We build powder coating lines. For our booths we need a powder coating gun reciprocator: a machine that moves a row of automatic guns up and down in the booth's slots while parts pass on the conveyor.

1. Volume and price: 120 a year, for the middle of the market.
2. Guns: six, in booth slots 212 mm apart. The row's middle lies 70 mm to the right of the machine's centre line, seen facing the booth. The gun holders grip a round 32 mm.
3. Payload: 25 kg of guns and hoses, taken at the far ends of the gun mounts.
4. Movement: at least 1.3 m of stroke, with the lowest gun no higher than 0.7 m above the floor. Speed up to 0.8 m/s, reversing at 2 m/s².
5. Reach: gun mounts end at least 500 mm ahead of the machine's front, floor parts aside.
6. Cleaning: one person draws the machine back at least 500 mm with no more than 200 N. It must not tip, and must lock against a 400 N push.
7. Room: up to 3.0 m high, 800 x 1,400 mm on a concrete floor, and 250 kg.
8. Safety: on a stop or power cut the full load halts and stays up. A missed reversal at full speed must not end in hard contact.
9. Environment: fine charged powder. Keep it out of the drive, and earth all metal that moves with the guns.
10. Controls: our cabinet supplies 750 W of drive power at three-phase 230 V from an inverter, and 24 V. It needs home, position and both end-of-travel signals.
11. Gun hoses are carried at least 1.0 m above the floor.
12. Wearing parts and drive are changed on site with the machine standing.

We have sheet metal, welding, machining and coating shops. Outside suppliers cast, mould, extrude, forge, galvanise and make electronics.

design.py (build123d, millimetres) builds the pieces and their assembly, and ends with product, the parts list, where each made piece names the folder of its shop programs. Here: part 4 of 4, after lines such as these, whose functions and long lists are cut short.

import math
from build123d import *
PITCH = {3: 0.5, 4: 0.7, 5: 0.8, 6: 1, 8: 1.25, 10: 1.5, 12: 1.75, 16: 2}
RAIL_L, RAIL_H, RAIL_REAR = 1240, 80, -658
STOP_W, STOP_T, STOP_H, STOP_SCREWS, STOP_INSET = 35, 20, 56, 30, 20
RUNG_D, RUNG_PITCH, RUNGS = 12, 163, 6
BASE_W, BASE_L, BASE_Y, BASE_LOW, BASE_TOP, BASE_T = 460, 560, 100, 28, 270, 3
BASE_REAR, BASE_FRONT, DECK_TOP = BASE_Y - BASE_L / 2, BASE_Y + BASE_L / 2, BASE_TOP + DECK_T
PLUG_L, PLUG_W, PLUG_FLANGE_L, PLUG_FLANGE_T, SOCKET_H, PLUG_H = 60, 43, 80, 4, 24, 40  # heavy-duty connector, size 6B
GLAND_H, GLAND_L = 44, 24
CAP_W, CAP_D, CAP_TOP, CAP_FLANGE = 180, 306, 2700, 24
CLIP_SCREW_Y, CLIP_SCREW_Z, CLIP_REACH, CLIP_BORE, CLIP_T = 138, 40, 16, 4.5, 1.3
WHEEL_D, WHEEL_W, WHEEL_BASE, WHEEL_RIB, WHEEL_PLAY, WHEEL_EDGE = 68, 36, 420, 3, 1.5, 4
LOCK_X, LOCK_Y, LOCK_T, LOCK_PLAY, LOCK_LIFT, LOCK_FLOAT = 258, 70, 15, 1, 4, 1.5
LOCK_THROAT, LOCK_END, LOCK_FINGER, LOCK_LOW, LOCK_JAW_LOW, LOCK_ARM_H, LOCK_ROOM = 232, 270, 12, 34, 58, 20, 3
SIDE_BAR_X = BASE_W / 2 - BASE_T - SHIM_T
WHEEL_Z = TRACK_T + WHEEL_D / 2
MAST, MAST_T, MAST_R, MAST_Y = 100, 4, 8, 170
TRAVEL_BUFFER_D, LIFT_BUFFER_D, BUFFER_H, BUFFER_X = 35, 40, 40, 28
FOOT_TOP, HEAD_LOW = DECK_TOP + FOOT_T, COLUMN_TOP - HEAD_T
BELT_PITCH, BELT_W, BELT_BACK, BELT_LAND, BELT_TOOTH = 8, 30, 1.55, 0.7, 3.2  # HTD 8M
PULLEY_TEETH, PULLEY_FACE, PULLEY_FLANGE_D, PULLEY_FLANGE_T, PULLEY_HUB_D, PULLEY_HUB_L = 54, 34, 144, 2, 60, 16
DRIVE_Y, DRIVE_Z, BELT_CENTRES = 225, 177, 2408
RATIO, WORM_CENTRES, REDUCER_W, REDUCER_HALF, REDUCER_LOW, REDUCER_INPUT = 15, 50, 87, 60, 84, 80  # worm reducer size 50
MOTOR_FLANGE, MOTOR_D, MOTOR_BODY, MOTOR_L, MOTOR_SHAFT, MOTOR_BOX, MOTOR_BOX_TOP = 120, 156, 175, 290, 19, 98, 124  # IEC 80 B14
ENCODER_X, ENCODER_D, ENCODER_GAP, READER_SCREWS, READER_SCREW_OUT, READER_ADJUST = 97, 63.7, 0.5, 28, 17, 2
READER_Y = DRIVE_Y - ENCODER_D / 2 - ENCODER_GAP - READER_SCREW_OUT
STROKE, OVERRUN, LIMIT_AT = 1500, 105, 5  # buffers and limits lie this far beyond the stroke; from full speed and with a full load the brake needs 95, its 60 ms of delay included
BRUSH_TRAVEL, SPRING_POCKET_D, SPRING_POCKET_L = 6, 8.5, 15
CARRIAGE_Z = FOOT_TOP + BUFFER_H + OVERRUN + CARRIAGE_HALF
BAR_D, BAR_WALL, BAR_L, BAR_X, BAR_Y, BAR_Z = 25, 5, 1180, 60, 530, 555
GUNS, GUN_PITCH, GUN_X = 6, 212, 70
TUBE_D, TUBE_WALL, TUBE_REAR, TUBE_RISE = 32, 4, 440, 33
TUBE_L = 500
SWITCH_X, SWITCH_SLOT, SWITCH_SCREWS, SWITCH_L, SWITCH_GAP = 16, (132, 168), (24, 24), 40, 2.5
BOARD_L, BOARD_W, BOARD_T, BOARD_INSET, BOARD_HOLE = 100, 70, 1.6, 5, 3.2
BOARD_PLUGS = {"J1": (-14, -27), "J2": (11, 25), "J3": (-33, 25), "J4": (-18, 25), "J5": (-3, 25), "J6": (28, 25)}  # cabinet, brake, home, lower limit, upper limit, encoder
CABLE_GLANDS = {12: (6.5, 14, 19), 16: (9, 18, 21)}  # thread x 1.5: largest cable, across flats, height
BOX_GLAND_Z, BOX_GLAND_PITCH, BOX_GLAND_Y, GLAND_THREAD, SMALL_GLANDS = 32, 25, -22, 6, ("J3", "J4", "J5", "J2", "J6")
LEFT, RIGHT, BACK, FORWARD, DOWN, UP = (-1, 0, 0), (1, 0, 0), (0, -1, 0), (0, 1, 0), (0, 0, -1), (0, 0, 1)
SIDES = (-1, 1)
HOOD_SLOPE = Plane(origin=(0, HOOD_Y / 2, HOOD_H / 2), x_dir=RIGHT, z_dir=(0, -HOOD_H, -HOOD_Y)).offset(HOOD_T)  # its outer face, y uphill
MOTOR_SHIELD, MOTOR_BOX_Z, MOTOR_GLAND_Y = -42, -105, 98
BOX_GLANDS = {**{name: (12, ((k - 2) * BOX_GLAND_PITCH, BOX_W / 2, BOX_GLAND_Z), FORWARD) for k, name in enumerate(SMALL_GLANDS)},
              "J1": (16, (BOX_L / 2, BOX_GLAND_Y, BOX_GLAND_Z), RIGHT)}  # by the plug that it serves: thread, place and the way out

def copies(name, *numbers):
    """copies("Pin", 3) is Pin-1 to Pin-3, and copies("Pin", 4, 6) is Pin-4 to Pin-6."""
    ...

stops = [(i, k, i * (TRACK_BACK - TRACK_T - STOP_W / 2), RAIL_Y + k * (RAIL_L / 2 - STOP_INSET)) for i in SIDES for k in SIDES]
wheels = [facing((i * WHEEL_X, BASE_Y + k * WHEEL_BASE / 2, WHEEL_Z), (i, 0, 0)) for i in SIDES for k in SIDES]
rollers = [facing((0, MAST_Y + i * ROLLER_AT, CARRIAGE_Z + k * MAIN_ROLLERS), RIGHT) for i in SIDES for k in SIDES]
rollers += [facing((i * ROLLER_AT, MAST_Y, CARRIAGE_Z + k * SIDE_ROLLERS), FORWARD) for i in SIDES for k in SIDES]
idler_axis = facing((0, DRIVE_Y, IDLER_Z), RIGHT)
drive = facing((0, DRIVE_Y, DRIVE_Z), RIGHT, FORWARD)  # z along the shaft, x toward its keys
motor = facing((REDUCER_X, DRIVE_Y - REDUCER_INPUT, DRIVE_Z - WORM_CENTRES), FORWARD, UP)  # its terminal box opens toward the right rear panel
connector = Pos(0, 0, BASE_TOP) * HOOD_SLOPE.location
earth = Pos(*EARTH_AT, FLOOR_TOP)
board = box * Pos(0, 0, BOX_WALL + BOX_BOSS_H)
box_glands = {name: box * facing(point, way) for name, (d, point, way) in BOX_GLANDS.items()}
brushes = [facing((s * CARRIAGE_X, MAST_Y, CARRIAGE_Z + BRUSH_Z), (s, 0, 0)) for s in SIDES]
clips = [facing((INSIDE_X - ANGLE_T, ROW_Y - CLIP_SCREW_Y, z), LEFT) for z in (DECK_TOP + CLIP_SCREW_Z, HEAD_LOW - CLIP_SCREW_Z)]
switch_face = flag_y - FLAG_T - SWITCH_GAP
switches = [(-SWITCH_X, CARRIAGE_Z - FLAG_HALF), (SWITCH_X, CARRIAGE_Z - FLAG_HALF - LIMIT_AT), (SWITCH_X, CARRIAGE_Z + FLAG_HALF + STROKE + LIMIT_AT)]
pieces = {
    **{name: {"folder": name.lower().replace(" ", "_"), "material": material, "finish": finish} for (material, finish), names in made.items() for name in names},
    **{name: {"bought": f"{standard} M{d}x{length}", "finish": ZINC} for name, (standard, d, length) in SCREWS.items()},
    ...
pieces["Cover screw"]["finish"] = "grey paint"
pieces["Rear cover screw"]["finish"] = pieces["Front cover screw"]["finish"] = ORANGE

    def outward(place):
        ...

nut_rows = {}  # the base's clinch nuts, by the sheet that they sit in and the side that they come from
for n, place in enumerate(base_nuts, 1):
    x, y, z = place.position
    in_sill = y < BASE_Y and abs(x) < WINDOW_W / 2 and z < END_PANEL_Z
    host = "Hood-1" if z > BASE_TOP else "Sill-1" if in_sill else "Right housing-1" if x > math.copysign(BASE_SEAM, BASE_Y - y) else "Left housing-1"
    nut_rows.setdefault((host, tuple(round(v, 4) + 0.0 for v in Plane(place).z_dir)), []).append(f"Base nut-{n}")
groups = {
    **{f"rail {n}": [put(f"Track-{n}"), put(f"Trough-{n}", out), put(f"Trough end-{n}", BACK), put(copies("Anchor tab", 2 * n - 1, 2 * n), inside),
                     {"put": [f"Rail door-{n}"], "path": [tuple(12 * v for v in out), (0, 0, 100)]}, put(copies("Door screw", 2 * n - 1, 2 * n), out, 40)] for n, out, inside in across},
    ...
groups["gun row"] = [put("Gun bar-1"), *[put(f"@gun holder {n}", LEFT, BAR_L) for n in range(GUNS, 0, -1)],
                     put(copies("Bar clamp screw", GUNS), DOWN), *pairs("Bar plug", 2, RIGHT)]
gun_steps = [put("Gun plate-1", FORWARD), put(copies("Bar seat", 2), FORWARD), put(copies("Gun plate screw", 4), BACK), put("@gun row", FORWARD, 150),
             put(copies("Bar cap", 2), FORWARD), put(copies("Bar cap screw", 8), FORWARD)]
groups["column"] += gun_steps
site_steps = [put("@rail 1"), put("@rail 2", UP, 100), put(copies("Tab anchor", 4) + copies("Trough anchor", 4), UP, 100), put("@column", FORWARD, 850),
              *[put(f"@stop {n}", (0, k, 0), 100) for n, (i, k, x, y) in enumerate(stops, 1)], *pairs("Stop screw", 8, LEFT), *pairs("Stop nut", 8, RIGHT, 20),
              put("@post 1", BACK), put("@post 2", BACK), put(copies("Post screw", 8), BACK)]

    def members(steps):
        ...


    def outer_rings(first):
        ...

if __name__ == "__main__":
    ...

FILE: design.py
    turning = {
        **{f"wheel {n}": [f"Wheel-{n}", *outer_rings(2 * n - 1)] for n in range(1, 5)},
        **{f"roller {n}": [f"Roller-{n}", *outer_rings(2 * n + 7)] for n in range(1, 9)},
        "idler": ["Idler-1", *outer_rings(25)],
        "pulley": ["Drive shaft-1", "Key-1", "Key-2", "Shaft washer-1", "Shaft screw-1", "Worm wheel-1", "Drive pulley-1", "Pulley set screw-1",
                   "Flange bearing inner ring-1", "Encoder ring-1", "Encoder set screw-1"],
        "rotor": ["Motor shaft-1", "Worm-1"],
        "lock": ["Lock knob-1", "Lock pad-1"],
    }
    sliding = {f"brush {n}": [f"Earth brush-{n}"] for n in (1, 2)}
    apart = [copy for body in (*turning.values(), *sliding.values()) for copy in body] + ["Lock block-1"]
    carriage = [copy for copy in members(groups["carriage"] + groups["arm 1"] + groups["arm 2"] + gun_steps) if copy not in apart]
    carriage += [copy for name, count in (("Belt clamp", 2), ("Belt clamp screw", 8), ("Arm screw", 6), ("Long arm screw", 4), ("Brush holder", 2)) for copy in copies(name, count)]
    column = [copy for copy in members(groups["column"]) if copy not in apart + carriage]

    welded = [  # MIG fillets; the housing and the cap are TIG welded and ground flush
        *[pair for n in (1, 2) for pair in ((f"Track-{n}", f"Trough-{n}"), (f"Track-{n}", f"Trough end-{n}"), (f"Trough-{n}", f"Trough end-{n}"))],
        *[(f"Anchor tab-{n}", f"Track-{(n + 1) // 2}") for n in range(1, 5)],
        *[(f"Post upright-{2 * n - k}", other) for n in (1, 2) for k in (0, 1) for other in (*copies("Post rung", RUNGS * (n - 1) + 1, RUNGS * n), f"Hose saddle-{n}", f"Post foot-{n}")],
        *[("Floor plate-1", other) for other in ("Side bar-1", "Side bar-2", "Reducer cheek-1", "Bearing cheek-1", "Front web-1", "Rear web-1")],
        *[("Mast seat-1", other) for other in ("Reducer cheek-1", "Bearing cheek-1", "Front web-1", "Rear web-1")],
        *[("Front web-1", other) for other in ("Reducer cheek-1", "Bearing cheek-1", "Side bar-1", "Side bar-2")], ("Rear web-1", "Bearing cheek-1"), ("Rear web-1", "Side bar-2"),
        ("Left housing-1", "Right housing-1"), *[("Hood-1", other) for other in ("Left housing-1", "Right housing-1", *copies("Hood gable", 2))],
        ("Mast-1", "Mast foot-1"), ("Mast-1", "Mast top-1"), ("Cap shell-1", "Cap side-1"), ("Cap shell-1", "Cap side-2"),
    ]
    hubs = [*copies("Wheel", 4), *copies("Roller", 8), "Idler-1"]
    pressed = [
        *[(f"Bearing outer ring-{2 * n + k}", hub) for n, hub in enumerate(hubs) for k in (1, 2)],
        *[(copy, "Drive shaft-1") for copy in copies("Key", 2)], *[(copy, "Gun bar-1") for copy in copies("Bar plug", 2)],
        *[(copy, "Left cover-1") for copy in copies("Clinch nut", 6)], *[(copy, "Right cover-1") for copy in copies("Clinch nut", 7, 12)],
        *[(copy, host) for (host, way), nuts in nut_rows.items() for copy in nuts],
        ("Lock pad-1", "Lock knob-1"),  # it swivels on the point, behind a snap ring
    ]

    def hinge(name, on, place):
        return {"name": name, "type": "hinge", "on": on, "moves": name, "at": tuple(place.position), "axis": outward(place)}

    def on_hood(x, y, z):
        return tuple(round(v, 1) for v in (connector * Pos(x, y, z)).position)

    def cable(d, finish, *way):
        return {"d": d, "finish": finish, "through": [list(point) if len(point) == 3 else ["column", *point] for point in way]}

    def into_box(name):
        """The end of a cable: through its gland, and in one arc down to its plug."""
        gland, height = Plane(box_glands[name]), CABLE_GLANDS[BOX_GLANDS[name][0]][2]
        way, plug = -gland.z_dir, (board * Pos(*BOARD_PLUGS[name], BOARD_T + 8)).position
        outside, inside = gland.origin - way * height, gland.origin + way * GLAND_THREAD
        chord = (plug - inside).normalized()
        return [(tuple(point), tuple(heading)) for point, heading in ((outside, way), (inside, way), (plug, chord * 2 * way.dot(chord) - way))]

    def beside_box(name, bend=22):
        """A cable comes down beside the box, and turns into its gland."""
        (x, y, z), way = into_box(name)[0]
        return [((x - bend * way[0], y - bend * way[1], z + bend), DOWN), *into_box(name)]

    travel = [stops[k][3] - s * (STOP_T / 2 + BUFFER_H + WHEEL_D / 2 + WHEEL_BASE / 2) - BASE_Y for k, s in enumerate(SIDES)]
    lock_turn = 360 * LOCK_LIFT / PITCH[8]
    downhill, into_hood = tuple(-HOOD_SLOPE.y_dir), tuple(-HOOD_SLOPE.z_dir)
    glands = [tuple((motor * Pos(MOTOR_BOX / 2 + 16, MOTOR_GLAND_Y, MOTOR_BOX_Z + s * 22)).position) for s in SIDES]
    tails = [(x, switch_face - SWITCH_L, z) for x, z in switches]
    corner = tuple((clips[0] * Pos(-CLIP_REACH, 0, CLIP_BORE / 2 + CLIP_T)).position)[:2]  # the upper switch's cable is clipped at both ends, behind the ribs
    released = {"lock": lock_turn, "lock float": -LOCK_FLOAT}

    product = {
        "name": "Powder coating gun reciprocator",
        "yearly": 120,
        "pieces": pieces,
        "bodies": {"rails": [], "column": column, "carriage": carriage, "lock float": ["Lock block-1"], **turning, **sliding},
        "joins": [
            *[[*pair, "weld"] for pair in welded], *[[*pair, "press"] for pair in pressed],
            *[[f"{name} circlip-{n}", "Idler spindle-1", "snap"] for name in ("Idler", "Eye") for n in (1, 2)],
            *[[f"Slot seal-{n}", cover, "clamp"] for n, cover in enumerate(("Left cover-1", "Right cover-1", "Front cover-1", "Front cover-1"), 1)],
            *[[copy, "Gun bar-1", "clamp"] for copy in copies("Bar seat", 2) + copies("Bar cap", 2)],
            *[[f"Cross clamp-{n}", other, "clamp"] for n in range(1, GUNS + 1) for other in ("Gun bar-1", f"Gun tube-{n}")],
        ],
        "joints": [
            {"name": "travel", "type": "slide", "on": "rails", "moves": "column", "at": (0, BASE_Y, WHEEL_Z), "axis": FORWARD, "range": travel,
             "after": released, "holds_by": ["Lock pad-1", "Track-2"]},
            {"name": "lift", "type": "slide", "on": "column", "moves": "carriage", "at": (0, MAST_Y, CARRIAGE_Z), "axis": UP, "range": [-OVERRUN, STROKE + OVERRUN]},
            {"name": "lock float", "type": "slide", "on": "column", "moves": "lock float", "at": (SIDE_BAR_X, LOCK_Y, LOCK_JAW_LOW), "axis": UP, "range": [-LOCK_FLOAT, 0],
             "after": {"lock": lock_turn}, "holds_by": ["Lock pad-1", "Track-2"]},
            {"name": "lock", "type": "screw", "on": "lock float", "moves": "lock", "at": (LOCK_X, LOCK_Y, RAIL_H), "axis": UP, "pitch": PITCH[8], "range": [0, lock_turn]},
            hinge("pulley", "column", drive), hinge("rotor", "column", motor), hinge("idler", "column", idler_axis),
            *[hinge(f"wheel {n}", "column", place) for n, place in enumerate(wheels, 1)],
            *[hinge(f"roller {n}", "carriage", place) for n, place in enumerate(rollers, 1)],
            *[{"name": name, "type": "slide", "on": "carriage", "moves": name, "at": tuple(place.position), "axis": outward(place), "range": [-BRUSH_TRAVEL / 2, BRUSH_TRAVEL / 2]}
              for name, place in zip(sliding, brushes)],
        ],
        # The rollers alone guide the carriage. Each earthing brush slides in its holder, whose spring keeps it on the mast.
        "followers": [{"joint": name, "between": [*body, "Mast-1"], "toward": -1} for name, body in sliding.items()],
        "stops": [
            {"joint": "travel", "at": travel[0], "between": ["Wheel-1", "Travel buffer-1"]}, {"joint": "travel", "at": travel[1], "between": ["Wheel-2", "Travel buffer-2"]},
            {"joint": "lift", "at": -OVERRUN, "between": ["Striker-1", "Lift buffer-1"]}, {"joint": "lift", "at": STROKE + OVERRUN, "between": ["Striker-2", "Lift buffer-3"]},
            {"joint": "lock", "at": 0, "between": ["Lock pad-1", "Track-2"]}, {"joint": "lock", "at": lock_turn, "between": ["Lock pad-1", "Lock block-1"]},
            {"joint": "lock float", "at": 0, "between": ["Lock block-1", "Track-2"]}, {"joint": "lock float", "at": -LOCK_FLOAT, "between": ["Lock block-1", "Side bar-2"]},
        ],
        # The lips are drawn in their free shape, also where the shoes part them
        "bends": [[f"Slot seal-{n + k}", f"{name}-{n}"] for n in (1, 2) for k in (0, 2) for name in ("Arm shoe", "Arm")],
        "couples": [
            # The pulley drives the carriage. The belt is open and runs with it, but is drawn closed and at rest
            {"follows": "pulley", "drive": "lift", "ratio": 360 / (PULLEY_TEETH * BELT_PITCH), "between": ["Drive pulley-1", "Belt bridge-1"], "belt": "Belt-1"},
            {"follows": "idler", "drive": "pulley", "between": ["Idler-1", "Drive pulley-1"], "belt": "Belt-1"},
            {"follows": "rotor", "drive": "pulley", "ratio": RATIO, "between": ["Worm-1", "Worm wheel-1"], "unit": True},
            *[{"follows": f"roller {n}", "drive": "lift", "between": [f"Roller-{n}", "Mast-1"], "friction": True} for n in range(1, 9)],
            *[{"follows": f"wheel {n}", "drive": "travel", "between": [f"Wheel-{n}", f"Track-{(n + 1) // 2}"], "friction": True} for n in range(1, 5)],
        ],
        # 5.1 N m x 15 x 0.8 on a radius of 68.8 mm, and half as much again for a minute. That holds to 50 Hz, 670 mm/s; at 60 Hz the rating is 740 N
        "drives": [{"joint": "lift", "by": ["Motor housing-1", "Motor shaft-1"], "rated": 890, "peak": 1330, "speed": 800, "brake": True}],
        "tools": [{"on": "Gun bar-1", "at": (GUN_X, TUBE_REAR + TUBE_L, BAR_Z + TUBE_RISE), "payload_kg": 25}],
        # The cabinet holds inverter, braking resistor, fuses, PLC, safety relay and stop button. The button and the two limits drop the safety relay, which takes away
        #   the inverter's torque and, by two force-guided contacts in series, the brake's feed. Switches and encoder stay live; a key bridges a limit to jog off it.
        # 3 x 230 V, 3.3 A (5 A peak), from the inverter: power cable, connector, motor cable of 4 x 1.5 mm2, motor in delta.
        #   A further pair in both cables takes the thermal protector to the inverter.
        # Earth: connector, lug on the floor plate, mast, and two carbon brushes to the carriage, which its rollers insulate; either brush alone drains it. Screw seats and
        #   threads are masked and the carriage's aluminium is bare, so covers and gun bar are bonded. The rails are bonded to the booth at their anchors.
        # 24 V, 0.1 A, always on, from the cabinet's supply: signal cable of 12 cores, connector, J1 and the 0.5 A fuse F1 of the adapter board, and from there:
        #   home switch J3, lower limit J4, upper limit J5, all normally closed: PLC and safety relay
        #   encoder, tracks A, B and Z: J6, to the PLC's counter
        # 24 V, 1.05 A, through the safety relay, on a pair of its own: J1, the 2 A fuse F2, relay K1, J2, brake of 25 W; a suppressor diode lets the brake drop at once.
        #   The inverter's brake output drives K1, and the PLC reads K1's rest contact before each start.
        "cables": [
            *[cable(8, "black rubber", (on_hood(x, -PLUG_L / 2 - GLAND_L, GLAND_H), downhill), ((x, BASE_REAR - 26, 240), DOWN), ((x + 4, BASE_REAR - 28, 90), DOWN),
                    ((80, -225 - 3 * x, 5), (1, -0.3, 0)), ((170, -275 - 3 * x, 22), (1, -0.6, 0.6)), ("rails", (245, -345 - 3 * x, 90), (1, -1, 0.1)),
                    ("rails", (300 - 2 * x, -430, 88), (0.45, -1, -0.1)), ("rails", (320 - 2 * x, -485, 47), DOWN), ("rails", (325 - 2 * x, -445, 8), FORWARD),
                    ("rails", (325 - 2 * x, RAIL_REAR + RAIL_L, 8), FORWARD)) for x in (-4.5, 4.5)],
            cable(9, "grey plastic", (on_hood(-8, -12, -12), into_hood), ((-12, -45, 300), (0, 0.8, -1)), ((-8, 15, 250), (0.2, 1, -0.35)), (glands[1], DOWN)),
            cable(3.5, "#9bbf30 plastic", (on_hood(8, -18, -12), into_hood), ((20, -62, 280), DOWN), ((20, -62, 70), DOWN), (tuple((earth * Pos(0, 21, 2.6)).position), BACK)),
            cable(8, "grey plastic", (on_hood(8, 10, -12), into_hood), ((95, -55, 300), (1, 0.3, -0.8)), *beside_box("J1", 32)),
            cable(6, "grey plastic", (glands[0], UP), ((32, -8, 228), (1, -1, 0)), ((59, -35, 180), DOWN), *beside_box("J2")),
            cable(4.5, "black plastic", ((ENCODER_X + 5, READER_Y - 12, DRIVE_Z), BACK), ((112, 95, 135), (0, -1, -0.3)), ((75, 15, 118), (-0.6, -1, -0.4)), *beside_box("J6")),
            cable(4.5, "black plastic", (tails[0], BACK), ((-14, -8, 395), (0.2, -0.3, -1)), ((40, -85, 250), (0.35, -0.5, -1)), *beside_box("J3")),
            cable(4.5, "black plastic", (tails[1], BACK), ((28, -8, 392), (0.3, -0.3, -1)), ((56, -70, 250), (0.1, -0.35, -1)), *beside_box("J4")),
            cable(4.5, "black plastic", (tails[2], BACK), ((34, 8, tails[2][2] + 5), (1, 0, 0.6)), ((72, 22, HEAD_LOW - 45), (0.15, 0.1, 1)), ((96, corner[1], HEAD_LOW - 12), RIGHT),
                  ((*corner, HEAD_LOW - CLIP_SCREW_Z + 5), DOWN), ((*corner, DECK_TOP + CLIP_SCREW_Z - 5), DOWN), ((94, 26, DECK_TOP + 12), LEFT), ((56, 2, DECK_TOP + 12), BACK),
                  ((64, -34, BASE_TOP - 10), (0.1, -0.5, -1)), *beside_box("J5")),
        ],
        "order": [*[{"group": name, "steps": steps} for name, steps in groups.items() if name != "column"], {"group": "column", "steps": groups["column"]}, *site_steps],
        "show": [
            {"move": released, "seconds": 0.5}, {"move": {"travel": -130}, "seconds": 0.6}, {"move": {"travel": 150}, "seconds": 1}, {"move": {"travel": 0}, "seconds": 0.6},
            {"move": {"lock": 0, "lock float": 0}, "seconds": 0.5},
            {"move": {"lift": STROKE}, "seconds": 2.4}, {"move": {"lift": 0}, "seconds": 2.4},
        ],
        "carries": [{"on": copies("Gun tube", GUNS), "newtons": 250}],
        "stands": False,
        "mounted": copies("Trough", 2) + copies("Anchor tab", 4) + copies("Tab anchor", 4) + copies("Trough anchor", 4),
        "spec": {"size": [None, None, CAP_TOP], "grams": 215000, "volts": 230, "watts": 750, "loads": [{"joint": "lock", "newton_metres": 3}]},
    }
